**Kick-off: cell microinjection workstation**

Our customer rents laboratory equipment to fertility clinics and transgenic laboratories. They want a complete bench station for injecting single cells: an inverted microscope, a motorised micromanipulator for each hand with its controls, and the means to hold, pierce and inject. Stations change laboratory every few weeks. Operators differ, knocks are common, and one technician has a day to turn a station round with one case of spares. We plan 250 a year.

**At the tips**
- At least 15 mm of motor travel in three directions, at 8 mm/s or more
- Commanded steps of 25 nm or finer
- 200 g payload; position held with the power off
- For a new capillary, the tip moves well away from the dish and returns into the field of a 10x objective

**Fluids and cells**
- Holding suction by hand: 10 ml in all, 0.1 ml a turn or finer
- Injection pulses up to 5,000 hPa; a 300 hPa pulse falls to a tenth within 0.03 s
- Some eggs have a coat that yields to a steady push; these must be pierced too
- The dish is kept at 37 °C

**Must fit**
- Glass capillaries 1.0 mm across, 55 mm dishes, stage inserts 160 x 110 mm
- Objectives M27 x 0.75, parfocal at 45 mm; 30 mm eyepieces
- Eyes 57 to 72 mm apart
- A bench 1,500 x 1,000 mm, mains cords excepted; 65 kg in all
- 230 V; IEC 61010-1; saline spills and wiping with alcohol

**Money and means**
Factory cost should stay near €20,000. We are an instrument maker with our own machine shop, and buy in optics and motors. No single tool may cost more than €40,000, and moulds must open straight, because our tool room can't maintain side slides.

# The design

**Keeping tip and dish together**

Everything depends on the distance between a glass tip and a cell. Manipulators on posts of their own would let the bench move one against the other, so I mount both on the microscope. An aluminium bar, 440 mm long and 18 mm thick, lies on the rear of the stand and carries an arm on each side.

Focusing must not disturb that distance either. If the stage moved, the dish would leave the tips. I fix the stage and move the objectives over 10 mm. An M6 screw behind a 1:2 bevel gearbox gives 2 mm a turn of the coarse knob, and a 10:1 reducer gives 0.2 mm for the fine one.

The stand is a hollow shell with 10 mm walls, about 5 litres of metal. In A356 that is some 13 kg; in iron it would be 36 kg, which would take a 50 kg station past 65 kg. A pressure-casting die for a piece over 600 mm long is out of the question at our tool limit. I choose sand casting on one core, with draft on the walls and every seat for optics, stage and arms milled.

The arms need room over the dish, so I use a long-distance condenser. Its nose stands 82 mm above the dish's floor.

**One motor axis, six times**

The spares case and the cost aim point the same way: a single linear axis, used for X, Y and Z on both sides. Piezo walking drives would give finer steps, but six of them don't suit this cost. A ball screw runs backwards under load and would need a brake. I take a plain 5 mm screw with 1 mm lead, driven directly by a 28 mm stepper.

- **Step:** 1 mm / (200 x 256 microsteps) = 19.5 nm.
- **Speed:** 600 rpm x 1 mm = 10 mm/s.
- **Torque:** 40 N x 1 mm / (2π x 0.29) = 22 N mm, and about 27 with the drag of the nuts. The motor has 60 at standstill; what it keeps at 600 rpm must be read from its curve.
- **Load:** the Z axis lifts about 1.7 kg of arm and 0.2 kg of payload, or 19 N.
- **Holding:** a thread with an efficiency of 0.29, well under 0.5, doesn't run back.

A spring between two bronze nuts takes out the backlash. Two small ball bearings, set without play, carry the screw, and a 9 mm ball rail carries the load. The Z carriage is the most heavily loaded, above all with the arm swung aside for a new capillary: the arm's 17 N about 135 mm in front of the rail and the payload's 2 N at 350 mm make 3 N m, and their offset to the side another 2. I estimate the two together at two thirds of its static moment. If someone leans on an arm, the carriage plate lands on the cover after 0.2 mm and spares the rail.

Body and plates are 6061, milled and anodised. Both plates have the same T-channel, in which a tapped steel slider clamps the next link. The technician slides each axis along by hand to set up, and motor travel remains for the work. Links are turned over or turned round for the other side where I can manage it. One M4 screw holds a whole arm on the bar: in the same pose, 24 N about 140 mm in front of the foot's edge, over a 31 mm lever, and 80 mm to the side, over 16 mm, pull on it with some 230 N.

**Away from the dish, and back**

Z first lifts the tip by 15 mm, which clears the dish's 9 mm wall by 7 mm. Then the X axis swings aside by hand, up to 90 degrees. The tip stands 244 mm from the swivel. A plain pin in a hole with 0.1 mm of play at 12.5 mm radius would put it 2 mm out, and a 10x objective with a 23 mm field shows only 2.3 mm. So a 6 mm ball is wedged into a hardened 90 degree vee by 47 N. It takes 47 N x 12.5 mm = 0.6 N m to unseat, or 2.5 N at the tip.

The holder's slope is set by a clamped disc, anywhere from level to upright. A new capillary is pushed against a stop 55 mm behind its tip, so the new tip stands where the last one did.

**Holding, piercing, injecting**

For holding, a screw-driven piston gives the feel that operators want. A 20 mm bore and 50 mm of stroke make 15.7 ml. A 2 mm thread moves 0.63 ml a turn, which is too coarse, so a 10:1 reducer brings it to 0.063.

Injection pulses need their own air supply: an 8 bar compressor, a reservoir and two proportional valves on a milled manifold. The end of a pulse decides the dose. I give the vent a 0.8 mm orifice against 0.15 for filling, 28 times the area. The vent opens when power fails. The reservoir also traps water, and a drain valve blows it clear. At its thinnest, the 1.5 mm neck, 8 bar gives 0.8 MPa x 15.5 / 1.5 = 8 MPa; the alloy yields at about 240.

For tough coats, the right holder has a piezo stack ahead of its clamp. It moves only a ram with grip and capillary, by up to 18 µm. Shaking the whole holder would need far more force. The 100 V lead has a plug that fits no other socket on the station.

**Two eyes, one light path**

Eyepieces on straight slides change the length of the light path as they part. I fold the tube about a hollow hinge on which the light enters, so the path stays constant. Arms of 52 mm give 55 to 75 mm between the eyes. The tube lens forms its image 39 mm past the mirror, too far down for the eyepieces, so two f 160 lenses relay it at 1:1.

**Controls and cases**

Each console has a stick: two tilts for X and Y, a turning top for Z. A magnet over a Hall sensor reads the tilts without a wiper to wear. Friction holds the stick up to 15 degrees; beyond that the axes run on and a spring pushes it back. A 3 mm steel plate weighs the console down and carries its works.

Console, injector and piezo cases are moulded in ABS. The injector's and the piezo controller's panels slope, so their openings would need slides; they are milled afterwards. The heater's case has flat faces, so it is folded from sheet steel, and only its front bezel needs a mould.

**Building and servicing it**

Axes are built and tested first. The microscope goes up from the stand: eyepiece tube, focus, mirror, base, stage, bar, then lamp pillar. Each arm arrives complete. Its motor leads hang behind the microscope and run forward on the bench to nine-pin plugs at the console. To change an arm, the technician takes out one screw, unplugs its leads and unscrews its hose.

**Check against the brief**

- Travel 20 mm, commanded step 19.5 nm: met by calculation. Speed 10 mm/s: not shown until the motor's curve gives 27 N mm at 600 rpm; if it doesn't, a stronger motor is needed. There is no encoder, so a lost step goes unnoticed, and the tip's real motion at one microstep is to be tested.
- Payload 200 g: to be tested. By calculation the axes carry it, with the Z rail as the tightest; the slope's hand clamp must hold 0.25 N m. Holding without power: met by the screws' friction.
- Return into the 10x field: to be tested.
- Suction 15.7 ml, 0.063 ml a turn: met.
- Pulses to 5,000 hPa: the 8 bar source and the 7 bar sensor allow them; coupling, tube and holder are to be tested. Fall to a tenth: estimated at 0.016 s for the vent's orifice alone, to be tested. The valve's delay and the drag of the 2 m tube must be added, and the tube shortened or widened if the whole exceeds 0.03 s.
- Tough coats, and 37 °C with a bought 20 W insert: to be tested.
- Capillary, dish, insert, objective and eyepiece sizes: met. Eyes 55 to 75 mm: met.
- Bench: about 1,280 x 900 mm, met. Mass: about 50 kg as the sum of the units, perhaps a few more when weighed; met.
- 230 V: met. IEC 61010-1: to be tested; mains chassis are earthed and our own mains cases are flame-retardant ABS or steel. Saline spills and wiping with alcohol: to be tested; the motor axes have overlapping covers, but no seals.
- Tools: straight-opening moulds, met; their prices, not costed, need quotes against €40,000. One-day turnround with one case of spares, knocks and frequent moves: to be tested.
- Factory cost: not costed; a priced parts list at 250 a year must be held against €20,000. The common axis, open-loop steppers, sand casting and the folded heater case serve it.

Some weak spots stay open. Z can still go 5 mm down from the working height, so a careless operator can drive a capillary into the dish; the console needs a settable lower limit. There is no emergency stop, only a standby key that disables the drivers; the risk assessment must settle whether one is added. The hand injector is vented by loosening its hose fitting, and needs a tap. On the injector's and the piezo controller's boards, some leads have the same number of wires, so they could be swapped, like the nine-pin plugs at a console; both need keyed connectors. With the arm swung to −45 degrees at full Y travel, X passes Z closely: its corner dips 1 mm into Z's T-channel, about 1 mm from the lip. The swing's stop must move to −40 degrees, which leaves 7 mm, and which the first build must confirm.

design.py (build123d, millimetres) builds the pieces and their assembly, and ends with product, the parts list, where each made piece names the folder of its shop programs. Part 1 of 7:

FILE: design.py
"""A cell microinjection workstation: two three-axis manipulators on an inverted microscope, their joystick consoles
two hand injectors, a pneumatic injector, a piezo controller and the controller of the heated stage plate.

The optical axis stands at x = y = 0, the bench is z = 0, the operator sits at -y.
"""

from collections import namedtuple
from functools import cache
from math import atan2, copysign, cos, degrees, hypot, pi, radians, sin, sqrt, tan

from build123d import *


def polar(radius, angle):
    return radius * cos(radians(angle)), radius * sin(radians(angle))


def span(size, middle=0):
    return middle - size / 2, middle + size / 2


def grid(xs, ys, z):
    return [(x, y, z) for x in xs for y in ys]


# ---- Common sizes
ADD, CUT, KEEP = Mode.ADD, Mode.SUBTRACT, Mode.INTERSECT
UP, DOWN, LEFT, RIGHT, FRONT, BACK = (0, 0, 1), (0, 0, -1), (-1, 0, 0), (1, 0, 0), (0, -1, 0), (0, 1, 0)
ORIGIN = (0, 0, 0)
PITCH = {2: 0.4, 2.5: 0.45, 3: 0.5, 4: 0.7, 5: 0.8, 6: 1, 8: 1.25, 14: 2}  # ISO metric coarse
CLEAR = {2: 2.4, 2.5: 2.9, 3: 3.4, 4: 4.5, 5: 5.5, 6: 6.6}  # ISO 273 medium
CAP_HEAD = {2: (3.8, 1.5), 2.5: (4.5, 2), 3: (5.5, 2.5), 4: (7, 3), 5: (8.5, 4), 6: (10, 5)}  # ISO 4762: head, key
BUTTON_HEAD = {2.5: (4.7, 1.4, 1.5), 3: (5.7, 1.65, 2), 4: (7.6, 2.2, 2.5)}  # ISO 7380: head, height, key
SUNK_HEAD = 2.24  # ISO 10642: head over thread
BEARINGS = {"684": (4, 9, 4, 5.6, 6), "688": (8, 16, 5, 10.6, 11), "608": (8, 22, 7, 12.9, 13.3)}  # bore, outside, width, where the two rings part
DISC_SPRINGS = {"Pivot": (8.2, 16, 0.4, 0.6), "Piezo": (4.2, 8, 0.4, 0.45)}  # DIN 2093: bore, outside, thickness, fitted height
EASY = 0.03  # a reamed hole over a pin that turns or is bonded
TICK = 0.25  # depth of an engraved tick, a 90 degree vee

# ---- Linear module: x along the travel, the lead at -x; z from the base plate's face to the carriage plate's
MODULE_L, MODULE_W, MODULE_H, MODULE_R = 129, 36, 51, 4
PLATE_T, COVER_T, BODY_TOP = 9, 0.8, 41
TRAVEL, LEAD = 20, 1
MOUTH_W, LIP_T, CHANNEL_W, CHANNEL_DEEP = 12, 2, 17.5, 5.5  # the T-channel in both plates
SCALE_START, SCALE_STEP, SCALE_TICKS = -55, 5, 23
PLATE_SUNK = 1.6  # button heads lie under the channel's floor
FLOOR_Z, SCREW_Z, LEDGE_Z = 12.5, 26.5, 18  # rail seat, lead screw, board ledge
ROOM_W, ROOM_R, ROOM_END, LEDGE_X = 25, 4.2, 62.3, -47
MOTOR_ROOM_X, MOTOR_ROOM_W, MOTOR_FLOOR_Z = 19, 31, 11.5
SLIDE_X = -22  # the saddle at mid-travel
RAIL_L, RAIL_W, RAIL_H, RAIL_HOLES, RAIL_SEAT = 49, 9, 6.5, (-20, 20), 3  # miniature rail 9
BLOCK_L, BLOCK_W, BLOCK_TOP, BLOCK_GAP, BLOCK_HOLES = 28.9, 20, 10, 2, (span(10), span(15))  # its carriage
SADDLE_L, SADDLE_LEDGE, SADDLE_SCREWS = 28, 32, ((-10, -3), (0, 3))
SADDLE_KEY_W, SADDLE_KEY_H = 12, 2  # the carriage plate's key in the saddle
NUT_L, NUT_W, NUT_H, PRELOAD_L, PRELOAD_W = 5, 14, 7.6, 4, 8
SPRING_D, SPRING_WIRE, SPRING_COILS, SPRING_FITTED, SPRING_FREE = 7, 0.6, 3, 7, 12
SCREW_D, SCREW_ENDS, JOURNAL_D, TAIL_D = 5, (-36, 20.7), 4, 3
BRACKET_X, BRACKET_W, BRACKET_TOP, BRACKET_WEB = 3, 17, 34, 17.5
BEARING_X, SHIM_T, LOCK_X, LOCK_END, LOCK_FLATS, FLANGE_X = 3.7, 0.3, 12, 15.3, 6, 25
RETAINER_T, RETAINER_SCREW_Y, SHOULDER_D = 1, 6.5, 7.6
COUPLING_D, COUPLING_X, COUPLING_L, COUPLING_SCREWS = 12, 15.5, 11, (2.5, 8)
MOTOR_X, MOTOR_S, MOTOR_L, MOTOR_PITCH, MOTOR_PILOT, MOTOR_SHAFT, MOTOR_SHAFT_L = 29, 28, 32, 23, 22, 5, 7.7  # NEMA 11
BASE_SCREWS = [(x, y) for x in (-53, 18.5) for y in (-3.2, 3.2)]
COVER_SCREWS = [(x, y) for x in (-49, 11) for y in (-14.8, 14.8)]
LEAD_PLUG, MOTOR_PLUG = (-58.2, 0), (-51.3, -6)
PHASES, PAIR, TRIPLE = ("black", "green", "red", "blue"), ("red", "black"), ("red", "black", "white")  # colours of the wires
LIMIT_BOARD, LIMIT_SCREWS, BOARD_T = ((-61.8, -47.6), span(24)), [(-57.5, -8.2), (-57.5, 8.2)], 1.6
FLAG_Y, FLAG_W, FLAG_L, FLAG_T, FLAG_Z, FLAG_SCREW_Z = 7, 5, 8, 0.5, 23, 27.5
BOOT_Z, BOOT_D, BOOT_L, BOOT_NECK, LEAD_D = 28, 9, 17, 7, 5
SADDLE_Z, CARRIAGE_Z = FLOOR_Z + BLOCK_TOP, MODULE_H - PLATE_T
MOTOR_HOLES = [(y, z) for y in span(MOTOR_PITCH) for z in span(MOTOR_PITCH)]

# ---- Manipulator, right side; the left one is its mirror arrangement
ARM_Z_X, ARM_Z_FACE, ARM_Z_HEIGHT = 134, 174, 395.5  # the Z module's middle, and the y of its carriage plate
ARM_Y_FACE, ARM_Y_MIDDLE, ARM_Y_HEIGHT = 160, 104.5, 405.5  # the x of the Y module's base plate
ARM_X_MIDDLE, ARM_X_FACE, ARM_X_HEIGHT = 172, 24, 366  # the y of the X module's carriage plate
POSE = {"right": (1, 31), "left": (-1, 38)}  # side, the holder's slope
TIP_X, TIP_OVER, Z_DROP = 2, 0.2, 5  # the tips stand just over the dish's floor, with Z below mid-travel
Z_LIFT = TRAVEL / 2 + Z_DROP
ADAPTER_L, ADAPTER_Y, ADAPTER_Z, ADAPTER_CHANNEL_Y = 440, (210, 286), (290, 308), 256
SLIDER_L, SLIDER_W, SLIDER_T, SLIDER_PITCH, TONGUE_W, TONGUE_H = 26, 17, 3, 18, 11.9, 1.5
HOLDER_W, HOLDER_T, CONNECTOR_T, CONNECTOR_H, CONNECTOR_LEG = 32, 15, 11, 30, 24
SWIVEL_D, SWIVEL_STAND, SWIVEL_RANGE, UPPER_H, LOWER_TAIL, SWIVEL_GRIP = 33, 17, (-45, 90), 32, 26, 8
TABLE_T, TABLE_GAP, STOP_T, CAP_D, CAP_SEAT = 3.3, 0.2, 2, 19, 17
MARK_D, MARK_R, TABLE_MARKS = 2, 16.7, [a + b for a in (90, 270) for b in (-45, -25, 25, 45)]  # notches in the turntable's rim
PIVOT_D, PIVOT_APART, PIVOT_SHOULDER, PIVOT_ROOM, PIVOT_DISCS = 8, 20, 10.4, 13, 3  # two bearings 688, and disc springs in series
TRACK_R, PIN_D, STOP_PIN_L, TABLE_SCREWS, STOP_DOWELS = 12.5, 3, 12, [polar(11, a) for a in (-55, 55)], [polar(12.5, a) for a in (-95, 95)]
WASHER_T, WAVE_T = 1.5, 0.5
DETENT_BALL, DETENT_MOUTH, DETENT_RUN, DETENT_BORE = 6, 4.6, 1, 6.8  # the ball, its 90 degree vees, the spring's bore
DETENT_SPRING_D, DETENT_WIRE, DETENT_COILS, DETENT_FITTED, DETENT_FREE = 6.6, 1, 16, 23, 36
LEAF_T, LEAF_W, LEAF_EYE, LEAF_BOSS, LEAF_START, LEAF_FREE, LEAF_LIFT = 0.3, 6, 4.8, 6.5, 70, 120, 1.4  # its ends are screwed down, and from LEAF_FREE degrees it can lift
HEAD_W, HEAD_L, HEAD_T, HEAD_SCREW_X, HEAD_SUNK = 32, 44, 16, 32, 5
SPIGOT_D, SPIGOT_Z, STUB_D, CLIP_Z, CLIP_T, HEAD_TRACK_R = 26, 6, 6, 3, 0.7, 9.5
DISC_D, DISC_TOP, HOLDER_OFFSET, KNOB_OFFSET = 33, 21, 16.5, 5.3
JAW_W, JAW_Y, JAW_HEEL, JAW_T, VEE_Z, HOLDER_Z, KNOB_D, KNOB_H, KNOB_STUD = 16, (0, 20), 3, 3, (20, 23.2), 24, 20, 9, 15.5
THUMB_X, THUMB_Z, THUMB_D, THUMB_NECK = 13, 10.5, 19, 10
THUMB_RELIEF = 3.9, 2  # the thread runs out into this undercut, which reaches into the block
KNOB_RIM, KNOB_RECESS, HEAD_BEVEL = 1.2, 0.4, 3  # the sunk faces of the two knobs; the chamfer on the block's end
SHANK_D, CAPILLARY_D, CAPILLARY_L = 4, 1, 55  # capillary holder: z counts from the tip
GRIP_Z, SLEEVE_Z, TUBE_Z, CONE_Z, TUBE_SCALE = (30, 48), (50, 62), (56, 176), (168, 184), (70, 165, 5)
GLAND_Z, GLAND_D, GRIP_THREAD_Z, GRIP_BORE, GRIP_MOUTH, STOP_BORE = (34.5, 39), 2.7, 41, 1.2, 2.2, 0.7
SPACER_L, SLEEVE_D, FITTING_L, FITTING_TAP, HOSE_D = 1.8, 8.5, 17, 5.5, 2
PIEZO_Z, PIEZO_D, PLUG_END = (64, 98), 13, 110
PIEZO_FLOOR, PIEZO_BORE, PLUG_D, STACK_Z, STACK_D, STACK_BORE, STEM_Z, STEM_D, STEM_SEAL_Z, DRILL_TUBE_Z = 66, 10.1, 11, (71, 92), 9, 3.6, (67, 102.8), 2.5, 102, (103, TUBE_Z[1])
DRILL_LEAD_D, DRILL_LEAD_Y, FERRULE_D, FERRULE_L, LEAD_CLIPS, CLIP_L = 1.6, 3.6, 2, 8, (138, 158), 5
STEM_GLAND, WEEP_D, WEEP_Z, EARTH_X, LUG_D, LUG_T = 1.3, 1.2, 100, -4.2, 4.2, 0.5
JAW_Z = HOLDER_Z + SHANK_D / 2
SWIVEL_X, SWIVEL_Y = ARM_Y_FACE + MODULE_H + SWIVEL_STAND, ARM_X_FACE + MODULE_H + SWIVEL_STAND
SWIVEL_SEAT = TABLE_T + TABLE_GAP + STOP_T
UPPER_FLOOR = PIVOT_APART + BEARINGS["688"][2]
TABLE_TOP = SWIVEL_SEAT + UPPER_FLOOR + PIVOT_DISCS * DISC_SPRINGS["Pivot"][3]
PIN_SEAT = PIN_D + EASY
SWIVEL_ARC = SWIVEL_RANGE[1] - SWIVEL_RANGE[0]
DETENT_Z = TABLE_T + DETENT_BALL / 2 / sin(radians(45)) - DETENT_MOUTH / 2
LEAF_Z = DETENT_Z + sqrt(DETENT_BALL**2 - LEAF_EYE**2) / 2
LEAF_SEAT = round(LEAF_Z + LEAF_T - SWIVEL_SEAT, 2)
LEAF_SCREWS = [polar(TRACK_R, s * LEAF_START) for s in (-1, 1)]
PILLAR_SCREWS = [(x, y) for x in (-48, 48) for y in (226, 271)]

# ---- Fine drive, shared by the focus and the hand injectors: z runs from the reducer's front face toward the knobs
REDUCER_D, REDUCER_L, HUB_D, HUB_L, OUTPUT_D, SLEEVE_END, INPUT_D, INPUT_END, FINE_RATIO = 26, 14, 14, 10, 8, 36, 4, 62, 10
COARSE_D, COARSE_Z, COARSE_SCREW_Z, FINE_D, FINE_Z, FINE_SCREW_Z = 40, (15, 47), 25, 30, (48, 70), 55

# ---- Microscope
STAND_Z, STAND_WALL, STAND_R, STAND_HALF, STAND_DRAFT = 25, 10, 12, 77, 0.025
NOSE_Y, NOSE_HALF, WAIST_Y, WAIST_Z, COLUMN_TOP, COLUMN_BACK = -283, 52, -245, 205, 312, -102
DECK_Z, PAD_Z, PAD_X, PAD_W, SEAT_DEEP, RAMP_HALF, RAMP_H = 168, 170, (42, 66), 20, 2, 34, 14
WING_HALF, WING_Y, REAR_HALF, REAR_Y, REAR_TOP = 167, (15, 330), 90, (102, 308), ADAPTER_Z[0]
SOLE_T, DAMPER_T, FOOT_T, BOTTOM_T, FOOT_SIZE, FOOT_R, FOOT_ACCESS = 6, 4, 12, 3, (span(218), (-300, -178)), 26, 9
FOOT_SCREWS = [(x, -195) for x in span(2 * STAND_HALF - STAND_WALL)] + [(x, NOSE_Y + 5.8) for x in (-25, 25)]
BOTTOM_SCREWS = [(x, -30) for x in span(2 * STAND_HALF - STAND_WALL)] + [(x, WING_Y[1] - 5.3) for x in (-100, 100)]
REAR_FEET, REAR_FOOT_D = [(x, y) for x in (-132, 132) for y in (48, 295)], 44
PORT_Z, PORT_D, PORT_T, WHEEL_Z, WHEEL_D, WHEEL_T, WHEEL_Y, WHEEL_SCREWS = 112, 76, 1, 55, 44, 7, -261, span(14)
MIRROR_Z, MIRROR_D, MIRROR_T, TUBE_LENS_D, TUBE_LENS_T = 40, 30, 3, 25, 6  # the beam turns forward and up at 45 degrees
BRIDGE_L, BRIDGE_W, BRIDGE_T, BRIDGE_SCREWS, BRIDGE_DOWELS = 150, 24, 5.7, grid(span(142), [-5], 0), grid(span(142), [5], 0)  # the mirror's
TUBE_LENS_F, RELAY_F, RELAY_LENSES, RELAY_LENS_T, RELAY_D, RELAY_FLANGE, RELAY_SCREWS = 165, 160, (40, 31.5), 8, 46, (64, 4), [polar(27.5, a) for a in (90, 210, 330)]
HOUSING_SIZE, HOUSING_L, HOUSING_WALL, TUBE_KNOB_AT = (span(92), (-42, 70)), 78, 8, (20, 62)
HOUSING_SCREWS, HOUSING_DOWELS = grid(span(84), span(36), 0), grid(span(84), [0], 0)
BINO_T, PRISM_D, PRISM_L, LID_L, EYEPIECE_D, EYEPIECE_L = 26, 54, 56, 20, 30, 58
HINGE_Y, WING_R, WING_ANGLE, WING_RANGE, HUB_R, HUB_W, HUB_T, HUB_POST = 40, 52, 40, (-8, 6), 24, 32, 8, (22, 36)  # the eyes are 55 to 75 apart
BINO_SCREWS, HUB_SCREWS, KNUCKLE_D, KNUCKLE_GAP, NECK_W, WING_BORE, WING_PIN_R, HINGE_RING = [(0, -22), (-30, 48), (30, 48)], grid(span(18), [29], 0), 42, 0.8, 34, 36, 74.5, (26, 32, 5)
WING_PLAY = 0.4  # under the wings' barrels
GLASS_S, GLASS_SUNK, GLASS_N, FIELD_STOP, SOCKET_THREAD = 22, 2.7, 1.52, 10, 24  # the prisms; the eyepiece's field lies under its shoulder
POST_Y, POST_HALF, POST_SCREWS, STAGE_SCREWS = (-88, -72), 44, [(-55, -80), (55, -80)], [(-32, -80), (32, -80), (-60, 114), (60, 114)]
POST_DOWELS = [(-47, -80), (47, -80)]
FOCUS_RANGE, FOCUS_RAIL_Z, SLIDE_T, ARM_Z, ARM_HALF, ARM_END = (-9, 1), 250, 8, (210, 222), 30, 58
LIFT_X, LIFT_D, LIFT_NUT_W, LIFT_NUT_Z, LIFT_NUT_SCREWS, LIFT_FLAT = 35, 6, 20, (184, 196), span(14), 2.5  # the focus screw
BEVEL_S, BEVEL_BOSS, BEVEL_HUB, BEVEL_SCREWS, BEVEL_RATIO = 24, 12, 10, span(17), 2  # its gearbox
GEAR_MODULE, GEAR_TEETH, GEAR_W, GEAR_HUB, BACKLASH, RACK_S, RACK_TEETH, RACK_SCREWS, RACK_SUNK = 0.5, 18, 8, 7, 0.04, 8, (-20, 34), (436, 506), 4  # the condenser's
RACK_X, RACK_RIB, PINION_SHAFT, PINION_HUB, PINION_PIN, PINION_BUSH, BUSH_FLANGE = 13, 7, 5, 7.6, 2, (7, 7), (11, 1)
FOCUS_Z, SPOT_X, COLLAR_D, COLLAR_L = 68, 74, 60, 22
COLLAR_SPIGOT, COLLAR_FLOOR, COLLAR_SCREWS, FOCUS_BUSH = 32, 6, [polar(22, a) for a in (45, 225)], (12, 8)
TURRET_TILT, TURRET_APEX, PARFOCAL, OBJECTIVE_L, OBJECTIVE_THREAD, TURRET_SCREWS = 15, 143, 45, 36, 27, [(-22, 30), (22, 30)]
STAGE_Z, STAGE_Y, STAGE_HALF, INSERT, INSERT_T = (297, 315), (-88, 122), (170, 155), (span(160), span(110)), 5
DISH_D, DISH_H, DISH_WALL, SPARE_DISH, GUIDE_SCREWS, GUIDE_RANGES, STALK = 55, 9, 1, (95, 70), [(155, -60), (155, 0)], ((-65, 30), (-25, 8)), (180, -104)
PILLAR_HALF, PILLAR_FOOT, PILLAR_SHOULDER, PILLAR_TOP = 34, 66, 348, 525
CARRIER_RANGE, CARRIER_STOP_X, CARRIER_GAP = (-8, 30), -28, 1
WAY_X, WAY_Z, WAY_L, WAY_W, WAY_H, WAY_HOLES, WAY_SEAT, WAY_EDGE = -8, 475, 90, 12, 8, (-37.5, -12.5, 12.5, 37.5), 3.5, 1  # the condenser's miniature rail 12
RUNNER_Z, RUNNER_L, RUNNER_BLOCK, RUNNER_W, RUNNER_TOP, RUNNER_GAP, RUNNER_HOLES = 464, 45.4, 32.4, 27, 13, 3, (span(20), span(20))  # its long carriage
LAMP_SIZE, LAMP_T, LAMP_TOPS, LAMP_WALL, LAMP_WHEEL_Y, LAMP_DISPLAY, LAMP_BROW = (span(102), (-55, 130)), 10, (636, 652), 7, -38, (62, 34, 588), (612, 18)
LAMP_SEAM = 1, 1  # width and depth of the seam round the cover, level with the display's middle
LAMP_SCREWS, LAMP_PLATE_SCREWS, FIELD_WHEEL_Z, IRIS_H = grid(span(95), (-15, 95), 0), [(-18, 222), (18, 222)], 12, 14
POLARISER_ARM, POLARISER_AT, POLARISER_SWUNG = 48, 100, 68
CONDENSER_D, CONDENSER_Z, CONDENSER_THREAD, CARRIER_TOP, CARRIER_KNOB_Z, CARRIER_SCREWS = 150, (420, 432), 36, 484, 460, [(0, 100), (0, 160)]
CARRIER_NOSE, CARRIER_FACE = (78, 14), 175
CENTRING_D, CENTRING_T, CENTRING_PLAY, CENTRING_SCREWS = 110, 8, 2, (30, 150, 270)
SLIDE_Y = POST_Y[1] + BLOCK_TOP
FOCUS_Y = (POST_Y[1] + SLIDE_Y) / 2
FOCAL_Z, LENS_Z = STAGE_Z[1] + DISH_WALL, DECK_Z - SEAT_DEEP
RACK_Y = ADAPTER_Y[0] - RACK_RIB
PINION_Y = RACK_Y - RACK_S + GEAR_MODULE - GEAR_MODULE * GEAR_TEETH / 2
KNUCKLE_H = (PRISM_L - KNUCKLE_GAP) / 2
POLARISER_POST = polar(POLARISER_ARM, POLARISER_AT)
NOSE_LEAN = degrees(atan2(WAIST_Y - NOSE_Y, WAIST_Z - STAND_Z))
TUBE_Y = (MIRROR_Z - WAIST_Z + WAIST_Y) / 2
TUBE_FRAME = Pos(0, TUBE_Y, MIRROR_Z - TUBE_Y) * Rot(45, 0, 0) * Pos(0, 0, -SEAT_DEEP)
# The tube lens forms its image 39 mm past the mirror. The first relay lens stands a focal length behind that image, the second as far
# before the eyepieces' field, so that it arrives there at 1:1. Glass counts for 1 / n of its length.
GLASS_PATH = HINGE_Y + WING_R + 3 * GLASS_S
FIELD_PATH = HOUSING_L + BINO_T + PRISM_L + LID_L - FIELD_STOP + HINGE_Y + WING_R - GLASS_PATH * (1 - 1 / GLASS_N)
RELAY_Z = round(TUBE_LENS_F - (LENS_Z - MIRROR_Z) + RELAY_F - (-TUBE_Y * sqrt(2) - SEAT_DEEP), 1), round(FIELD_PATH - RELAY_F, 1)
NOSE_FRAME = Pos(0, NOSE_Y, STAND_Z) * Rot(90 - NOSE_LEAN, 0, 0)
TURRET_FRAME = Pos(0, 0, TURRET_APEX) * Rot(-TURRET_TILT, 0, 0)
SHOULDER_R = FOCAL_Z - PARFOCAL - TURRET_APEX

# ---- Cases, control panels and sockets of the bench units
CASE_WALL, LIP_IN, LIP_H, FEET_D, FEET_H, PILOT_D, TAPPING = 3, 1.6, 2, 10, 3, 2.3, (2.9, 9.5)
FOIL_T, MAT_T, KEY_RISE, KEY_PLAY, PANEL_DEEP, SWITCH_H, DISPLAY_RIM = 0.3, 1, 1, 0.3, 8, 5.1, 2
ENCODER_BODY, ENCODER_H, ENCODER_BUSH, ENCODER_L, ENCODER_D, ENCODER_FLAT = (span(12), span(13.2)), 6.5, (7, 5), 15, 6, 1.5  # EC11
NINE_PIN_CUT, NINE_PIN_SCREWS, NINE_PIN_PITCH = (span(19.5), span(11)), span(25), (2.74, 2.84)  # D-subminiature, shell E
MAINS_CUT, MAINS_SCREWS = (span(27.5), span(47.5)), span(36)  # IEC 60320 C14 with fuse and switch
JACK_D, ROUND_D, SUPPLY_SCREWS = 8, 12, span(55)
ROUND_HOLES = {"Jack": JACK_D, "Drill": JACK_D, "Round": ROUND_D, "Earth": 4}
SERVICE_CUT, SERVICE_SCREWS, SERVICE_L = (span(12.5), span(11.5)), span(28), 22  # USB, type B
KNOB_WALL, KNOB_TAPER, KNOB_RIBS, KNOB_GAP, PIN_DRAFT, CRUSH_RIB, CRUSH = 2, 0.88, 24, 1, 0.6, 1, 0.045
KNOB_SEAT = ENCODER_H + ENCODER_L - CASE_WALL - PANEL_DEEP - KNOB_GAP
# A panel, about its middle: foil, display, keys (x, y, width, height), encoders, screws, board, and the foil's outline (radius of its lower corners, bow of its lower and upper edge)
Panel = namedtuple("Panel", "foil window keys knobs screws board curves", defaults=[(8, 0, 0)])

# ---- Console: shell and base lie about their parting, which slopes toward the operator
CONSOLES = {"left": (-305, -290, 14), "right": (317, -300, -24)}
CONSOLE_PLAN = [(-102.5, -138, 20), (0, -146, 600), (102.5, -138, 20), (98, 143, 16), (-98, 143, 16)]
CONSOLE_PARTING, CONSOLE_SLOPE, CONSOLE_TOP, CONSOLE_R, CONSOLE_DRAFTS = 31, 7.5, 14, 6, (6, 9)
CONSOLE_SCREWS, CONSOLE_FEET = grid(span(170), [-122], 0) + grid(span(164), [122], 0), grid(span(130), span(236), 0)
CONSOLE_PANEL_Y = -66
CONSOLE_PANEL = Panel((span(168), span(98, 5)), (span(96), span(54, 8)),
                      [(19.5 * k, -27, 17, 7) for k in range(-2, 3)] + [(-66, 31, 20, 8), (-66, 15, 20, 8), (-66, -7, 12, 8), (66, 31, 20, 8), (69, -7, 11, 11)],
                      [], grid(span(152), span(82, 5), 0), (span(162), span(92, 5)), (22, 6, 4))
BALLAST_SIZE, BALLAST_T, BALLAST_LEG, BALLAST_SCREWS = (span(146), (-120, 136)), 3, 41, [(-50, -30, 0), (50, -30, 0), (0, 40, 0)]
CONSOLE_SOCKETS = [("Nine-pin", x, 28) for x in (-57, -25, 39)] + [("Jack", 63, 28), ("Nine-pin", 7, 28)]  # Z, Y, X, supply, injector
BOARD_PLUGS, LINK_PLUG = [(x, 100) for x in (46, 34, -34, -54)], (-11, 123)
MAIN_BOARD, MAIN_POST, MAIN_POSTS = (span(136), (-4, 127)), 10, grid(span(124), [2], 0)
DIAL_Y, DIAL_X, DIAL_D, DIAL_H = -70, -95, 18, 8
STICK_Y, WELL_D, PIVOT_Z, STICK_D, STICK_TOP, STICK_RANGE = 96, 46, 36, 6, 104, 20
GIMBAL_S, GIMBAL_ROOM, GIMBAL_Z, GIMBAL_SCREWS, GATE_T = 50, 35.3, (30, 47), grid(span(41), span(41, STICK_Y), 0), 1
YOKE_SIZE, YOKE_ROOM, YOKE_T, STICK_HUB, STICK_FLATS, TRUNNION_D = (span(34), span(25)), (span(22), span(13)), 8, (14, -13, 7.5), 11.7, 4  # each wave washer has 0.65 of room
MAGNET_D, MAGNET_T = 5, 2
STICK_BORE, STICK_FOOT, WIRE_EXIT, GROMMET = 3, -5, 4.3, (2.2, 2.8, 6)  # the grip's wires leave through a sleeve in tube and hub, under the gate plate
RUN_ON, RETURN_D, RETURN_T, RETURN_HUB, RETURN_LIFT = 15, 26, 2, 8.2, 2.5  # the outer zone begins at that tilt
RETURN_SPRING_D, RETURN_WIRE, RETURN_COILS, RETURN_FITTED, RETURN_FREE = 10.5, 1, 3, 9, 14.5
GATE_RISE = GIMBAL_Z[1] + GATE_T - PIVOT_Z
RETURN_Z = round((GATE_RISE + RETURN_D / 2 * sin(radians(RUN_ON))) / cos(radians(RUN_ON)), 1)
STICK_CLIPS = RETURN_Z - CLIP_T, RETURN_Z + RETURN_T + RETURN_FITTED
HANDLE_D, HANDLE_NECK, HANDLE_Z, HANDLE_SPIGOT, HANDLE_PLATE_T, HANDLE_SCREWS, TOP_Z = 35, 11, (80, 98, 120.8), (26, 131), 2, span(22), (122, 149)
CONSOLE_FRAME = Pos(0, 0, CONSOLE_PARTING) * Rot(CONSOLE_SLOPE, 0, 0)
BALLAST_Z = FEET_H + CASE_WALL
MAIN_Z = BALLAST_Z + MAIN_POST
DIAL_Z = CONSOLE_PARTING + DIAL_Y * tan(radians(CONSOLE_SLOPE))

# ---- Hand injector: z as for the fine drive, the nose toward -z and the scale on +y
HAND_INJECTORS, BARREL_SLOPE, KNOB_END_Z = {"left": (-130, -369, 12), "right": (102, -365, -25)}, 9, 35
BARREL_D, BARREL_END, BARREL_BORE, SEAT_Z, SCALE_FLAT, STROKE = 32, -118, 22.5, -11, 14.8, 50
CYLINDER_D, CYLINDER_BORE, CYLINDER_THREAD, CYLINDER_Z, NOSE_Z = 27, 20, 24, (-96, -157), -188
BARREL_THREAD, CYLINDER_SCREWED = (5.5, 17), (3.5, 14)  # from the shoulder: the cylinder's plain neck and the end of its thread lie in the barrel's counterbore
SPINDLE_D, SPINDLE_COLLAR, SPINDLE_END, SPINDLE_RELIEF = 14, -21, -90, (11.3, 4.15)
PISTON_Z, PISTON_NUT_L, PISTON_HEAD_L, PISTON_SEAL, BACK_NUT_L, NUT_GAP = (-56, -122), 9, 10, (16, 2), 9, 1
REST_Y, REST_W, REST_T, REST_SCREWS, PLINTH_Y, PLINTH_W, PLINTH_T = 162, 44, 16, span(28), (45, 225), (48, 84), 8
PLINTH_FEET = [(x, y) for wide, y in zip(PLINTH_W, (PLINTH_Y[0] + 9, PLINTH_Y[1] - 11)) for x in span(wide - 18)]
KEY_Z, BACK_KEY_Z = PISTON_Z[0] - PISTON_NUT_L / 2, PISTON_Z[0] + NUT_GAP + BACK_NUT_L / 2
BARREL_FRAME = Pos(0, 0, KNOB_END_Z) * Rot(90 + BARREL_SLOPE, 0, 0) * Pos(0, 0, -FINE_Z[1])
REST_Z = KNOB_END_Z + REST_Y * tan(radians(BARREL_SLOPE))

# ---- Pneumatic injector: hood and base lie about their parting
PNEUMATIC, HOOD_HALF, HOOD_Y, HOOD_R, HOOD_PARTING, HOOD_H, HOOD_LEANS = (551, 11, -31), (107.5, 96), span(207), 22, 45, 205, (13, 5)
HOOD_CROWN, HOOD_FALL, HOOD_EDGE, HOOD_SEAM, HOOD_ARCH, HOOD_PANEL_Z, PORT_Y = 330, 9, 10, 25, (130, 14), 120, -106
HOOD_CREASE, HOOD_SHOULDER, HOOD_TIES = 36, 16, grid(span(144), [-92], 0)  # the crown steepens beyond two creases
WALL_CREASES, WALL_FACET, PANEL_LAND, SIDE_ARCH = ((76, 50), (62, 42)), 2, 3, (130, 10)  # front and rear wall fall away beyond creases (x at the foot and the top), but for the panel's land
HOOD_PANEL = Panel((span(132), span(100, 5)), (span(88), span(52, 5)),
                   [(-57, 30 - 17 * k, 10, 10) for k in range(4)] + [(57, y, 10, 10) for y in (31, 5, -21)] + [(x, 42, 20, 8) for x in (-12, 12)],
                   [(x, -62) for x in (-45, 0, 45)], grid(span(116), span(84, 5), 0), (span(128), (-74, 52)), (16, 3, 2))
CHASSIS_T, HOOD_CHASSIS, HOOD_CHASSIS_Z, HOOD_POSTS, HOOD_FEET = 2, (span(170), -84), 24, grid(span(150), span(150), 0), grid(span(152), span(156), 0)
HOOD_NOTCH, HOOD_LEG, HOOD_SCREWS = (104, 62), (128, 104), [(x, 94) for x in span(90)]
HOOD_SOCKETS = [("Mains", -18, 52), ("Nine-pin", 28, 70), ("Nine-pin", 28, 50), ("Service", 28, 31), ("Earth", -44, 28)]
BIG_SUPPLY, BIG_SUPPLY_AT, COMPRESSOR_AT, BUFFERS, BUFFER_D = (30, 99, 82), (-68, 5), (-15, 4), grid(span(44), span(80), 0), 15
MANIFOLD_AT, MANIFOLD_SIZE, MANIFOLD_H, MANIFOLD_SCREWS, AIR_Z, AIR_X, AIR_D = (54, 0), (span(48), span(96)), 33, [(-18, 42), (18, -44)], 7, (5, -5), 3.2
TANK_Y, TANK_D, TANK_THREAD, TANK_H, VALVE_Y, VALVE_SCREWS, SENSOR_Y, FEED_THREAD, DRAIN_D = 18, 42, 36, 120, (-16, -34), span(26), (-4, -26), 8, 8
TANK_SEAL, TANK_GLAND, TANK_FLATS, TANK_SUNK = (34, 2), (37.2, 4), 36, 16.5  # an O-ring, squeezed by a fifth
SUMP_X, SUMP_Z, SUMP_D, SUMP_Y, INLET_Y, FILTER_Y, FILTER_H, EXHAUST_Z = 7, 8.5, 3.5, 25, 42, 12, 70, 22  # the drain valve's middle; the holes of the wet side; the standpipe
PORT_NOSE, PORT_LUG_D, PORT_LUG_Z, BAYONET_D, BAYONET_L = (7, 9), 1.5, 6, 11, 24
TUBE_COIL, TUBE_COIL_R, TUBE_TURNS = (555, 350), 75, 4  # the injection tube, 2 m, lies coiled behind the injector
HOOD_KNOB = (24, 16)
SERVICE_PLUG, PEDAL_PLUG = (-32, 14), (14, 18)

# ---- Piezo controller
PIEZO, DESK_SIZE, DESK_R, DESK_PARTING, DESK_FRONT, DESK_SLOPE, DESK_H = (720, -114, -24), (span(170), span(235)), 18, 20, 14, 24.5, 90
DESK_EDGE, DESK_DRAFT, DESK_ARCH, DESK_PANEL_Y, DESK_KNOB = 7, 4, (190, 6), -48, (28, 14)
DESK_PANEL = Panel((span(126), span(112, -2)), (span(76), span(20, 26)), [(x, -47, 11, 7) for x in (-21, -7, 7, 21)] + [(51, 23, 10, 10)],
                   [(x, -21) for x in (-29, 29)], grid(span(110), span(96, -2), 0), (span(120), span(106, -2)))
DESK_SCREWS, DESK_FEET = grid(span(136), [-98], 8) + grid(span(132), [96], 54), grid(span(124), span(160), 0)
DESK_CHASSIS, DESK_CHASSIS_Z, DESK_POSTS, DESK_NOTCH, DESK_LEG = (span(116), -30), 16, grid(span(104), (-22, 72), 0), (96, 58), (108, 66)
DESK_SOCKETS = [("Mains", -22, 34), ("Nine-pin", 24, 48), ("Drill", 22, 24), ("Earth", 41, 26)]  # the 100 V outlet takes no other plug
SMALL_SUPPLY, DESK_SUPPLY_AT, AMPLIFIER, AMPLIFIER_AT = (51, 78, 28), (26, 26), (46, 70, 24), (-27, 26)

# ---- Controller of the heated insert
HEATER, HEATER_W, HEATER_L, HEATER_H, BEZEL_T, HEATER_T, HEATER_R, HEATER_SEAM = (322, 240, -3), 130, 320, 168, 18, 1.5, 4, 52
HEATER_WINDOW, HEATER_WINDOW_AT, HEATER_OUTLET = (span(38), span(16)), (14, 132), ("Round", -44, 30)
HEATER_PANEL, HEATER_PANEL_DEEP, COVER_STUD = (span(106), (14, 104)), 1, ("Earth", -140, 110)
BEZEL_SCREWS, HEATER_SCREWS, HEATER_FEET = grid(span(56), (60, 110), 0), [(y, 58) for y in (-110, 130)], grid(span(96), (-120, 140), 0)
HEATER_SOCKETS, HEATER_SUPPLY_AT, THERMOSTAT_CUT = [("Mains", 0, 60), ("Earth", 36, 60)], (0, 40), (span(45.2), span(22.4))
HEATER_GAP, HEATER_CORNER, DRIP_LIP = 0.4, 3.5, 12  # the seams between walls and cover, the bends' relief, the cover's rear lip
HEATER_FRONT = BEZEL_T - HEATER_L / 2

BRICK, BRICKS = (60, 156, 40), {"right": (712, 272, 0), "left": (-90, 400, 90), "lamp": (100, 400, -90)}


# ---------------------------------------------------------------- Features


def facing(at, way, across=None):
    """A place whose z points along way."""
    return Location(Plane(at, x_dir=across, z_dir=way))


def outline(points):
    """A face through corners (x, y); (x, y, r) is a rounded corner."""
    face = Face(Wire.make_polygon([p[:2] for p in points]))
    for x, y, r in (p for p in points if len(p) > 2 and p[2]):
        face = face.fillet_2d(r, [face.vertices().sort_by_distance((x, y, 0))[0]])
    return face if face.normal_at().Z > 0 else -face


def rounded(xs, ys, r=0):
    return outline([(xs[0], ys[0], r), (xs[1], ys[0], r), (xs[1], ys[1], r), (xs[0], ys[1], r)])


def prism(face, ends, plane=Plane.XY):
    """The face, laid on the plane and drawn out between two heights over it."""
    return Solid.extrude(plane.offset(ends[0]) * face, plane.z_dir * (ends[1] - ends[0]))


def block(xs, ys, zs, r=0, mode=ADD):
    add(prism(rounded(xs, ys, r), zs), mode=mode)


def spun(profile):
    """A solid of revolution about z through (r, z); (r, z, radius) rounds that corner."""
    return Solid.revolve(Plane.XZ * outline(profile), 360, Axis.Z)


def ring(inside, outside, zs, edge=0, lead=0):
    """A disc or sleeve about z, with its outer edges and the mouths of its bore chamfered."""
    (a, b), r, h = zs, outside / 2, inside / 2
    rim = [(r - edge, a), (r, a + edge), (r, b - edge), (r - edge, b)] if edge else [(r, a), (r, b)]
    return spun(rim + ([(h + lead, b), (h, b - lead), (h, a + lead), (h + lead, a)] if lead else [(h, b), (h, a)]))


def sink(profile, spots, way):
    """Cuts a turned tool's shape at each spot; the profile's z counts along way."""
    tool = spun(profile)
    add([facing(spot, way) * tool for spot in spots], mode=CUT)


def bore(spots, way, d, depth, point=False):
    sink([(0, 0), (d / 2, 0), (d / 2, depth), (0, depth + 0.18 * d * point)], spots, way)


def tapped(spots, way, d, depth, pitch=None):
    """Blind threads: the tap drill goes three pitches further."""
    pitch = pitch or PITCH[d]
    core, end = (d - pitch) / 2, depth + 3 * pitch
    sink([(0, 0), (d / 2, 0), (d / 2, depth), (core, depth), (core, end), (0, end + 0.36 * core)], spots, way)


def counterbore(spots, way, d, head, sunk, depth):
    sink([(0, 0), (head / 2, 0), (head / 2, sunk), (CLEAR[d] / 2, sunk), (CLEAR[d] / 2, depth), (0, depth)], spots, way)


def countersink(spots, way, d, depth):
    r, h = SUNK_HEAD * d / 2, CLEAR[d] / 2
    sink([(0, 0), (r, 0), (h, r - h), (h, depth), (0, depth)], spots, way)


def engrave(ticks, z, plane=Plane.XY):
    """Ticks from point to point in the face that lies z over the plane."""
    vee = outline([(-2 * TICK, TICK), (2 * TICK, TICK), (0, -TICK)])
    cuts = []
    for a, b in ticks:
        run = Vector(*b, z) - Vector(*a, z)
        cuts.append(plane * prism(vee, (0, run.length), Plane((*a, z), Vector(UP).cross(run), run)))
    add(cuts, mode=CUT)


def arc_slot(radius, width, start, sweep):
    with BuildSketch() as slot:
        with BuildLine():
            path = CenterArc((0, 0), radius, start, sweep)
        SlotArc(path, width)
    return slot.sketch.face()


def faceted(planes, wall=0, r=0):
    """The convex solid behind planes (point, outward normal), moved in by wall, its edges rounded."""
    solid = Solid.make_box(1600, 1600, 1600, Plane((-800, -800, -800)))
    for at, normal in planes:
        normal = Vector(normal).normalized()
        solid = solid.split(Plane(Vector(at) - normal * wall, z_dir=normal), Keep.BOTTOM)
    return solid.fillet(r, solid.edges()) if r else solid


def tapered(face, z, rise, draft):
    """The face at height z, drawn up (or down) with draft."""
    face = Pos(0, 0, z) * (face if rise > 0 else -face)
    return Solid.extrude_taper(face, (0, 0, rise), draft)


def gear_outline(module, teeth, backlash):
    """Involute teeth of 20 degrees, the first on +x."""
    pitch = module * teeth / 2
    base, tip, root = pitch * cos(radians(20)), pitch + module, pitch - 1.25 * module
    roll = lambda r: degrees(sqrt(max(r * r / base**2 - 1, 0))) - degrees(atan2(sqrt(max(r * r - base**2, 0)), base))
    half = lambda r: 90 / teeth - degrees(backlash / 2 / pitch) + roll(pitch) - roll(r)
    flank = [root, *(base + (tip - base) * k / 4 for k in range(5))]
    return outline([polar(r, 360 * k / teeth + s * half(r)) for k in range(teeth) for s in (-1, 1) for r in flank[::-s]])


def hexagon(flats):
    return outline([polar(flats / 2 / cos(radians(30)), 60 * k) for k in range(6)])


# ---------------------------------------------------------------- Standard parts


def shank(d, length, top=0):
    return [(0, -length), (0.39 * d, -length), (d / 2, 0.11 * d - length), (d / 2, top)]


def make_cap_screw(d, length):
    head, key = CAP_HEAD[d]
    with BuildPart() as screw:
        add(spun([*shank(d, length), (head / 2, 0), (head / 2, 0.9 * d), (head / 2 - 0.1 * d, d), (0, d)]))
        add(prism(hexagon(key), (0.45 * d, d)), mode=CUT)
    return screw.part


def make_button_screw(d, length):
    head, high, key = BUTTON_HEAD[d]
    with BuildPart() as screw:
        add(spun([*shank(d, length), (head / 2, 0), (head / 2, 0.15 * high), (0.42 * head, 0.55 * high), (0.65 * key, high), (0, high)]))
        add(prism(hexagon(key), (0.25 * high, high)), mode=CUT)
    return screw.part


def make_sunk_screw(d, length):
    r = SUNK_HEAD * d / 2
    with BuildPart() as screw:
        add(spun([*shank(d, length, d / 2 - r), (r, 0), (0, 0)]))
        add(prism(hexagon(0.65 * d), (-0.45 * d, 0)), mode=CUT)
    return screw.part


def make_set_screw(d, length):
    with BuildPart() as screw:
        add(spun([*shank(d, length), (0, 0)]))
        add(prism(hexagon(d / 2), (-d / 2, 0)), mode=CUT)
    return screw.part


def make_tapping_screw(d, length):
    with BuildPart() as screw:
        add(spun([(0, -length), (0.1 * d, -length), (d / 2, 0.8 * d - length), (d / 2, 0), (0.95 * d, 0), (0.95 * d, 0.48 * d), (0.62 * d, 0.83 * d), (0, 0.83 * d)]))
        for a, b in ((d, 0.2 * d), (0.2 * d, d)):
            block(span(a), span(b), (0.35 * d, d), mode=CUT)
    return screw.part


def make_dowel(d, length):
    with BuildPart() as pin:
        add(ring(0, d, (0, length), 0.1 * d))
    return pin.part


def make_standoff(d, length):
    with BuildPart() as post:
        add(prism(hexagon(d + 2.5), (0, length)))
        bore([ORIGIN], UP, d, length)
    return post.part


def make_ring(inside, outside, thick):
    """Washers, bushes, magnets and discs."""
    with BuildPart() as part:
        add(ring(inside, outside, (0, thick)))
    return part.part


def make_disc_spring(kind):
    """As it is fitted, with its inner edge on z = 0."""
    inside, outside, thick, high = DISC_SPRINGS[kind]
    with BuildPart() as spring:
        add(spun([(inside / 2, 0), (outside / 2, high - thick), (outside / 2, high), (inside / 2, thick)]))
    return spring.part


def make_inner_ring(size):
    inside, _, wide, land, race = BEARINGS[size]
    with BuildPart() as inner:
        add([ring(inside, land, (0, wide)), ring(inside, race + 0.6, span(wide / 3, wide / 2))])
    return inner.part


def make_outer_ring(size):
    _, outside, wide, _, land = BEARINGS[size]
    with BuildPart() as race:
        step = (outside + land) / 4
        add(spun([(land / 2, 0.3), (step, 0.3), (step, 0), (outside / 2, 0), (outside / 2, wide), (step, wide), (step, wide - 0.3), (land / 2, wide - 0.3)]))
        add(ring(0, land + 0.62, span(wide / 3 + 0.01, wide / 2)), mode=CUT)
    return race.part


def make_o_ring(inside, cord):
    with BuildPart() as seal:
        Torus((inside + cord) / 2, cord / 2)
    return seal.part


def make_foot(d, high):
    with BuildPart() as foot:
        add(spun([(0, -high), (0.42 * d, -high), (d / 2, 0), (0, 0)]))
    return foot.part


# ---------------------------------------------------------------- Linear module


def t_channel(xs, y, top):
    """The channel in which the sliders clamp, along x under the face at top."""
    block(xs, span(MOUTH_W, y), (top - LIP_T, top), mode=CUT)
    block(xs, span(CHANNEL_W, y), (top - CHANNEL_DEEP, top - LIP_T), mode=CUT)


def scale_ticks():
    """Every 5 mm on both lips, a long one at each centimetre."""
    return [((SCALE_START + k * SCALE_STEP, s * (MOUTH_W / 2 - 0.5)), (SCALE_START + k * SCALE_STEP, s * (MOUTH_W / 2 + (2 if k % 2 else 3.5))))
            for k in range(SCALE_TICKS) for s in (-1, 1)]


def channel_plate(screws):
    block(span(MODULE_L), span(MODULE_W), (0, PLATE_T), MODULE_R)
    t_channel(span(MODULE_L), 0, PLATE_T)
    counterbore([(x, y, PLATE_T - CHANNEL_DEEP) for x, y in screws], DOWN, 2.5, 5, PLATE_SUNK, PLATE_T)
    engrave(scale_ticks(), PLATE_T)


def make_base_plate():
    with BuildPart() as plate:
        channel_plate(BASE_SCREWS)
    return plate.part


def make_carriage_plate():
    with BuildPart() as plate:
        channel_plate([(SLIDE_X + x, y) for x, y in SADDLE_SCREWS])
        with BuildSketch():  # the cover's screw heads run in these grooves
            with Locations(*COVER_SCREWS):
                SlotCenterToCenter(TRAVEL + 1, 4.4)
        extrude(amount=2.2, mode=CUT)
        block(span(SADDLE_L, SLIDE_X), span(SADDLE_KEY_W), (-SADDLE_KEY_H, 0), 1)  # it squares the next axis, and takes the twist off the screws
        bore([(SLIDE_X + x, y, 0) for x, y in SADDLE_SCREWS], DOWN, CLEAR[2.5], SADDLE_KEY_H)
    return plate.part

def make_module_body():
    side, wide, r = ROOM_W / 2, MOTOR_ROOM_W / 2, ROOM_R
    with BuildPart() as body:
        block(span(MODULE_L), span(MODULE_W), (PLATE_T, BODY_TOP), MODULE_R)
        block((-ROOM_END, 0), span(ROOM_W), (LEDGE_Z, BODY_TOP), r, CUT)
        block((LEDGE_X, ROOM_END - 10), span(ROOM_W), (FLOOR_Z + 1, BODY_TOP), r, CUT)
        shoulder = [(SLIDE_X + 15, side, r), (SLIDE_X + 15, RAIL_W / 2), (SLIDE_X - 15, RAIL_W / 2), (SLIDE_X - 15, side, r)]  # the rail's datum
        add(prism(outline([(LEDGE_X, -side, r), (MOTOR_X + 10, -side), (MOTOR_X + 10, side), *shoulder, (LEDGE_X, side, r)]), (FLOOR_Z, BODY_TOP)), mode=CUT)
        block((MOTOR_ROOM_X, ROOM_END), (-wide, wide), (FLOOR_Z, BODY_TOP), r, CUT)
        block((MOTOR_X - 1.5, ROOM_END), (-wide, wide), (MOTOR_FLOOR_Z, BODY_TOP), r, CUT)
        bore([(SLIDE_X + x, 0, FLOOR_Z) for x in RAIL_HOLES], DOWN, 3, PLATE_T)
        bore([(x, y, PLATE_T) for x, y in BASE_SCREWS if x < 0], UP, 2.5, LEDGE_Z - PLATE_T)
        bore([(x, y, PLATE_T) for x, y in BASE_SCREWS if x > 0], UP, CLEAR[2.5], FLOOR_Z - PLATE_T)
        tapped([(x, y, BODY_TOP) for x, y in COVER_SCREWS], DOWN, 2, 5)
        bore([(x, y, PLATE_T) for x, y in LIMIT_SCREWS], UP, 2, LEDGE_Z - PLATE_T)
        bore([(-MODULE_L / 2, 0, BOOT_Z)], RIGHT, BOOT_NECK, 4)
    return body.part


def make_module_cover():
    with BuildPart() as cover:
        with BuildSketch():
            RectangleRounded(MODULE_L, MODULE_W, MODULE_R)
            with Locations((SLIDE_X, 0)):
                RectangleRounded(SADDLE_L + TRAVEL + 2, BLOCK_W + 1.5, 1, mode=CUT)
            with Locations(*COVER_SCREWS):
                Circle(CLEAR[2] / 2, mode=CUT)
        extrude(amount=COVER_T)
    return cover.part


def make_saddle():
    """Joins rail carriage, nuts and carriage plate; z as in the module."""
    roof, key_floor = SCREW_Z + NUT_H / 2 + 0.2, CARRIAGE_Z - SADDLE_KEY_H - 0.2
    with BuildPart() as saddle:
        block(span(SADDLE_L), span(BLOCK_W), (SADDLE_Z, CARRIAGE_Z))
        block(span(SADDLE_L), span(PRELOAD_W + 0.1), (SADDLE_Z, roof), mode=CUT)
        block(span(NUT_L + 0.04), span(BLOCK_W), (SADDLE_Z, roof), mode=CUT)
        with BuildSketch(Plane.XY.offset(SADDLE_LEDGE)):
            with Locations(*[(x, copysign(abs(y) + 3, y)) for x, y, _ in grid(*BLOCK_HOLES, 0)]):
                SlotCenterToCenter(6, 6.4, rotation=90)
        extrude(amount=CARRIAGE_Z - SADDLE_LEDGE, mode=CUT)
        bore(grid(*BLOCK_HOLES, SADDLE_Z), UP, CLEAR[3], SADDLE_LEDGE - SADDLE_Z)
        block(span(SADDLE_L), span(SADDLE_KEY_W + EASY), (key_floor, CARRIAGE_Z), mode=CUT)
        tapped([(x, y, key_floor) for x, y in SADDLE_SCREWS], DOWN, 2.5, 6.5)
        tapped([(-SADDLE_L / 2, FLAG_Y, FLAG_SCREW_Z)], RIGHT, 2, 4.3)
    return saddle.part


def square_nut(length, width):
    with BuildPart() as nut:
        block(span(NUT_H), span(width), (0, length))
        bore([ORIGIN], UP, SCREW_D, length)
    return nut.part


def make_drive_nut():
    return square_nut(NUT_L, NUT_W)


def make_preload_nut():
    return square_nut(PRELOAD_L, PRELOAD_W)


def make_preload_spring():
    return make_ring(SPRING_D - 2 * SPRING_WIRE, SPRING_D, SPRING_FITTED)


def make_lead_screw():
    """Its z is the module's x."""
    (a, b), r, j, t = SCREW_ENDS, SCREW_D / 2, JOURNAL_D / 2, TAIL_D / 2
    with BuildPart() as screw:
        add(spun([(0, a - 3), (r - 0.8, a - 3), (r - 0.8, a), (r, a + 0.8), (r, BEARING_X), (j, BEARING_X), (j, LOCK_END - j + t), (t, LOCK_END), (t, b - 0.3), (t - 0.3, b), (0, b)]))
    return screw.part


def make_lock_nut():
    length = LOCK_END - LOCK_X
    with BuildPart() as nut:
        add([ring(0, 5.5, (0, 1.3)), prism(hexagon(LOCK_FLATS), (1.3, length))])
        bore([ORIGIN], UP, JOURNAL_D, length)
    return nut.part


def make_drive_bracket():
    """Holds the bearing pair and the motor in line; the outer rings stand proud of it, so that the retainer clamps them. x and z as in the module."""
    with BuildPart() as bracket:
        block((BRACKET_X, FLANGE_X), span(BRACKET_W), (FLOOR_Z, BRACKET_TOP))
        block((LOCK_X - SHIM_T, FLANGE_X), span(BRACKET_W), (BRACKET_WEB, BRACKET_TOP), mode=CUT)
        block((FLANGE_X, MOTOR_X), span(MOTOR_S), span(MOTOR_S, SCREW_Z))
        axis = [(MOTOR_X, 0, SCREW_Z)]
        bore(axis, LEFT, MOTOR_PILOT + 0.05, 2.3)  # NEMA 11 pilot
        bore(axis, LEFT, 17, MOTOR_X - FLANGE_X)
        bore(axis, LEFT, BEARINGS["684"][1], MOTOR_X - BEARING_X)
        bore(axis, LEFT, SHOULDER_D, MOTOR_X)
        bore([(MOTOR_X, y, SCREW_Z + z) for y, z in MOTOR_HOLES], LEFT, CLEAR[2.5], MOTOR_X - FLANGE_X)
        bore([(BRACKET_X, y, SCREW_Z) for y in span(2 * RETAINER_SCREW_Y)], RIGHT, 2, LOCK_X - BRACKET_X)
        bore([(x, y, FLOOR_Z) for x, y in BASE_SCREWS if x > 0], UP, 2.5, BRACKET_WEB - FLOOR_Z)
    return bracket.part


def make_bearing_retainer():
    """A fork, so that it drops in behind the lock nut."""
    with BuildPart() as plate:
        with BuildSketch():
            RectangleRounded(BRACKET_W + 1, 14, 1.5)
            with Locations((0, -5)):
                SlotCenterToCenter(10, SHOULDER_D, rotation=90, mode=CUT)
            with GridLocations(2 * RETAINER_SCREW_Y, 1, 2, 1):
                Circle(CLEAR[2] / 2, mode=CUT)
        extrude(amount=RETAINER_T)
    return plate.part


def angle_section(first, second, t, r):
    """A bent strip's section: its outer corner at the origin, legs along +x and +y."""
    return outline([(0, 0, r + t), (first, 0), (first, t), (t, t, r), (t, second), (0, second)])


def make_limit_flag():
    with BuildPart() as flag:
        add(prism(angle_section(FLAG_L, FLAG_SCREW_Z - FLAG_Z + 3, FLAG_T, FLAG_T), span(FLAG_W), Plane.XZ))
        bore([(0, 0, FLAG_SCREW_Z - FLAG_Z)], RIGHT, CLEAR[2], FLAG_T)
    return flag.part


def make_limit_board():
    (a, b), (c, d) = LIMIT_BOARD
    with BuildPart() as board:
        add(prism(outline([(a, c, 3.8), (b, c, 1), (b, d, 1), (a, d, 3.8)]), (0, BOARD_T)))
        bore([(x, y, 0) for x, y in LIMIT_SCREWS], UP, 2.2, BOARD_T)
    return board.part


def rail_section(play, wide=RAIL_W, high=RAIL_H):
    w, waist, h = wide / 2 + play, wide / 2 - 0.8 + play, high + play
    half = [(w, 0), (w, high - 3.6), (waist, high - 2.7), (waist, high - 2.1), (w, high - 1.3), (w, h)]
    return outline(half + [(-y, z) for y, z in reversed(half)])


def make_guide_rail():
    with BuildPart() as rail:
        add(prism(rail_section(0), span(RAIL_L), Plane.YZ))
        counterbore([(x, 0, RAIL_H) for x in RAIL_HOLES], DOWN, 3, 6, RAIL_H - RAIL_SEAT, RAIL_H)
    return rail.part


def make_guide_carriage():
    with BuildPart() as carriage:
        block(span(18.9), span(BLOCK_W), (BLOCK_GAP, BLOCK_TOP))
        block(span(BLOCK_L), span(BLOCK_W - 0.6), (BLOCK_GAP, BLOCK_TOP - 0.4))
        add(prism(rail_section(0.05), span(BLOCK_L), Plane.YZ), mode=CUT)
        bore(grid(*BLOCK_HOLES, BLOCK_TOP), DOWN, 3, 3)
    return carriage.part


def make_stepper_stator():
    s, c = MOTOR_S / 2, MOTOR_S / 2 - 1.2
    with BuildPart() as motor:
        add(prism(outline([(s, -c), (s, c), (c, s), (-c, s), (-s, c), (-s, -c), (-c, -s), (c, -s)]), (-MOTOR_L, 0)))
        add(ring(0, MOTOR_PILOT, (0, 2)))
        add([ring(0, MOTOR_SHAFT + 0.06, (2 - MOTOR_L, 2)), ring(0, 15.3, (7 - MOTOR_L, -6))], mode=CUT)
        bore([(x, y, 0) for x, y in MOTOR_HOLES], DOWN, 2.5, 2.5)
    return motor.part


def make_stepper_rotor():
    with BuildPart() as rotor:
        add([ring(0, MOTOR_SHAFT, (2.2 - MOTOR_L, MOTOR_SHAFT_L), 0.3), ring(0, 15, (7.05 - MOTOR_L, -6.05))])
    return rotor.part


def make_coupling():
    with BuildPart() as coupling:
        add(ring(TAIL_D, COUPLING_D, (0, COUPLING_L), 0.4))
        bore([(0, 0, COUPLING_L)], DOWN, MOTOR_SHAFT, COUPLING_L / 2)
        add([ring(COUPLING_D - 3, COUPLING_D, span(0.5, z)) for z in (4.5, 6)], mode=CUT)
        bore([(0, 0, z) for z in COUPLING_SCREWS], RIGHT, 2.5, COUPLING_D)
    return coupling.part


def make_lead_boot():
    """The moulded end of the module's lead; z points away from the wall."""
    wall, neck = MODULE_L / 2 - ROOM_END, BOOT_NECK / 2
    with BuildPart() as boot:
        add(spun([(LEAD_D / 2, -wall - 1.5), (neck, -wall - 1.5), (neck + 0.5, -wall), (neck, -wall), (neck, 0), (BOOT_D / 2, 0), (LEAD_D / 2 + 0.8, BOOT_L), (LEAD_D / 2, BOOT_L)]))
    return boot.part


# ---------------------------------------------------------------- Mounts, swivel and angle head


def make_adapter_bar():
    with BuildPart() as bar:
        block(span(ADAPTER_L), ADAPTER_Y, ADAPTER_Z, 4)
        t_channel(span(ADAPTER_L), ADAPTER_CHANNEL_Y, ADAPTER_Z[1])
        bore([(*spot, ADAPTER_Z[0]) for spot in PILLAR_SCREWS], UP, CLEAR[6], 20)
    return bar.part


def make_slider():
    with BuildPart() as slider:
        with BuildSketch():
            RectangleRounded(SLIDER_L, SLIDER_W, 3)
            Circle(2, mode=CUT)
            with GridLocations(SLIDER_PITCH, 1, 2, 1):
                Circle(1.5, mode=CUT)
        extrude(amount=SLIDER_T)
    return slider.part


def holder_sizes():
    """From the Z module's base plate back to the adapter's channel, and from the adapter up to the clamp screw."""
    return ADAPTER_CHANNEL_Y - ARM_Z_FACE - MODULE_H, ARM_Z_HEIGHT - ADAPTER_Z[1]


def make_z_holder():
    back, high = holder_sizes()
    with BuildPart() as holder:
        add(prism(outline([(0, 0), (back + 12, 0), (back + 12, HOLDER_T, 3), (HOLDER_T, HOLDER_T, 8.5), (HOLDER_T, high + 18, 6), (0, high + 18)]), span(HOLDER_W), Plane.YZ))
        block(span(TONGUE_W), (-TONGUE_H, 0), span(36, high))
        block(span(HOLDER_W), span(TONGUE_W, back), (-TONGUE_H, 0))
        bore([(0, -TONGUE_H, high)], BACK, CLEAR[4], HOLDER_T + TONGUE_H)
        bore([(0, back, -TONGUE_H)], UP, CLEAR[4], HOLDER_T + TONGUE_H)
    return holder.part


def make_y_connector():
    """An angle from the Z carriage (y = 0) to the Y module's base plate; it is turned over for the left side."""
    out, t, reach = ARM_Y_FACE - ARM_Z_X, CONNECTOR_T, CONNECTOR_LEG + 11
    with BuildPart() as angle:
        add(prism(outline([(-13, 0), (-13, -t, 4), (out - t, -t, 4.2), (out - t, -reach, 4), (out, -reach), (out, 0)]), span(CONNECTOR_H)))
        block(span(TONGUE_W), (0, TONGUE_H), span(CONNECTOR_H))
        block((out, out + TONGUE_H), (-reach, 0), span(TONGUE_W))
        bore([(0, TONGUE_H, 0)], FRONT, CLEAR[4], t + TONGUE_H)
        bore([(out + TONGUE_H, -CONNECTOR_LEG, 0)], LEFT, CLEAR[4], t + TONGUE_H)
    return angle.part


def leaf_band(start, by=0):
    """An arc over the ball's track, from that angle round to its mirror image."""
    return arc_slot(TRACK_R, LEAF_W + 2 * by, start, 360 - 2 * start)
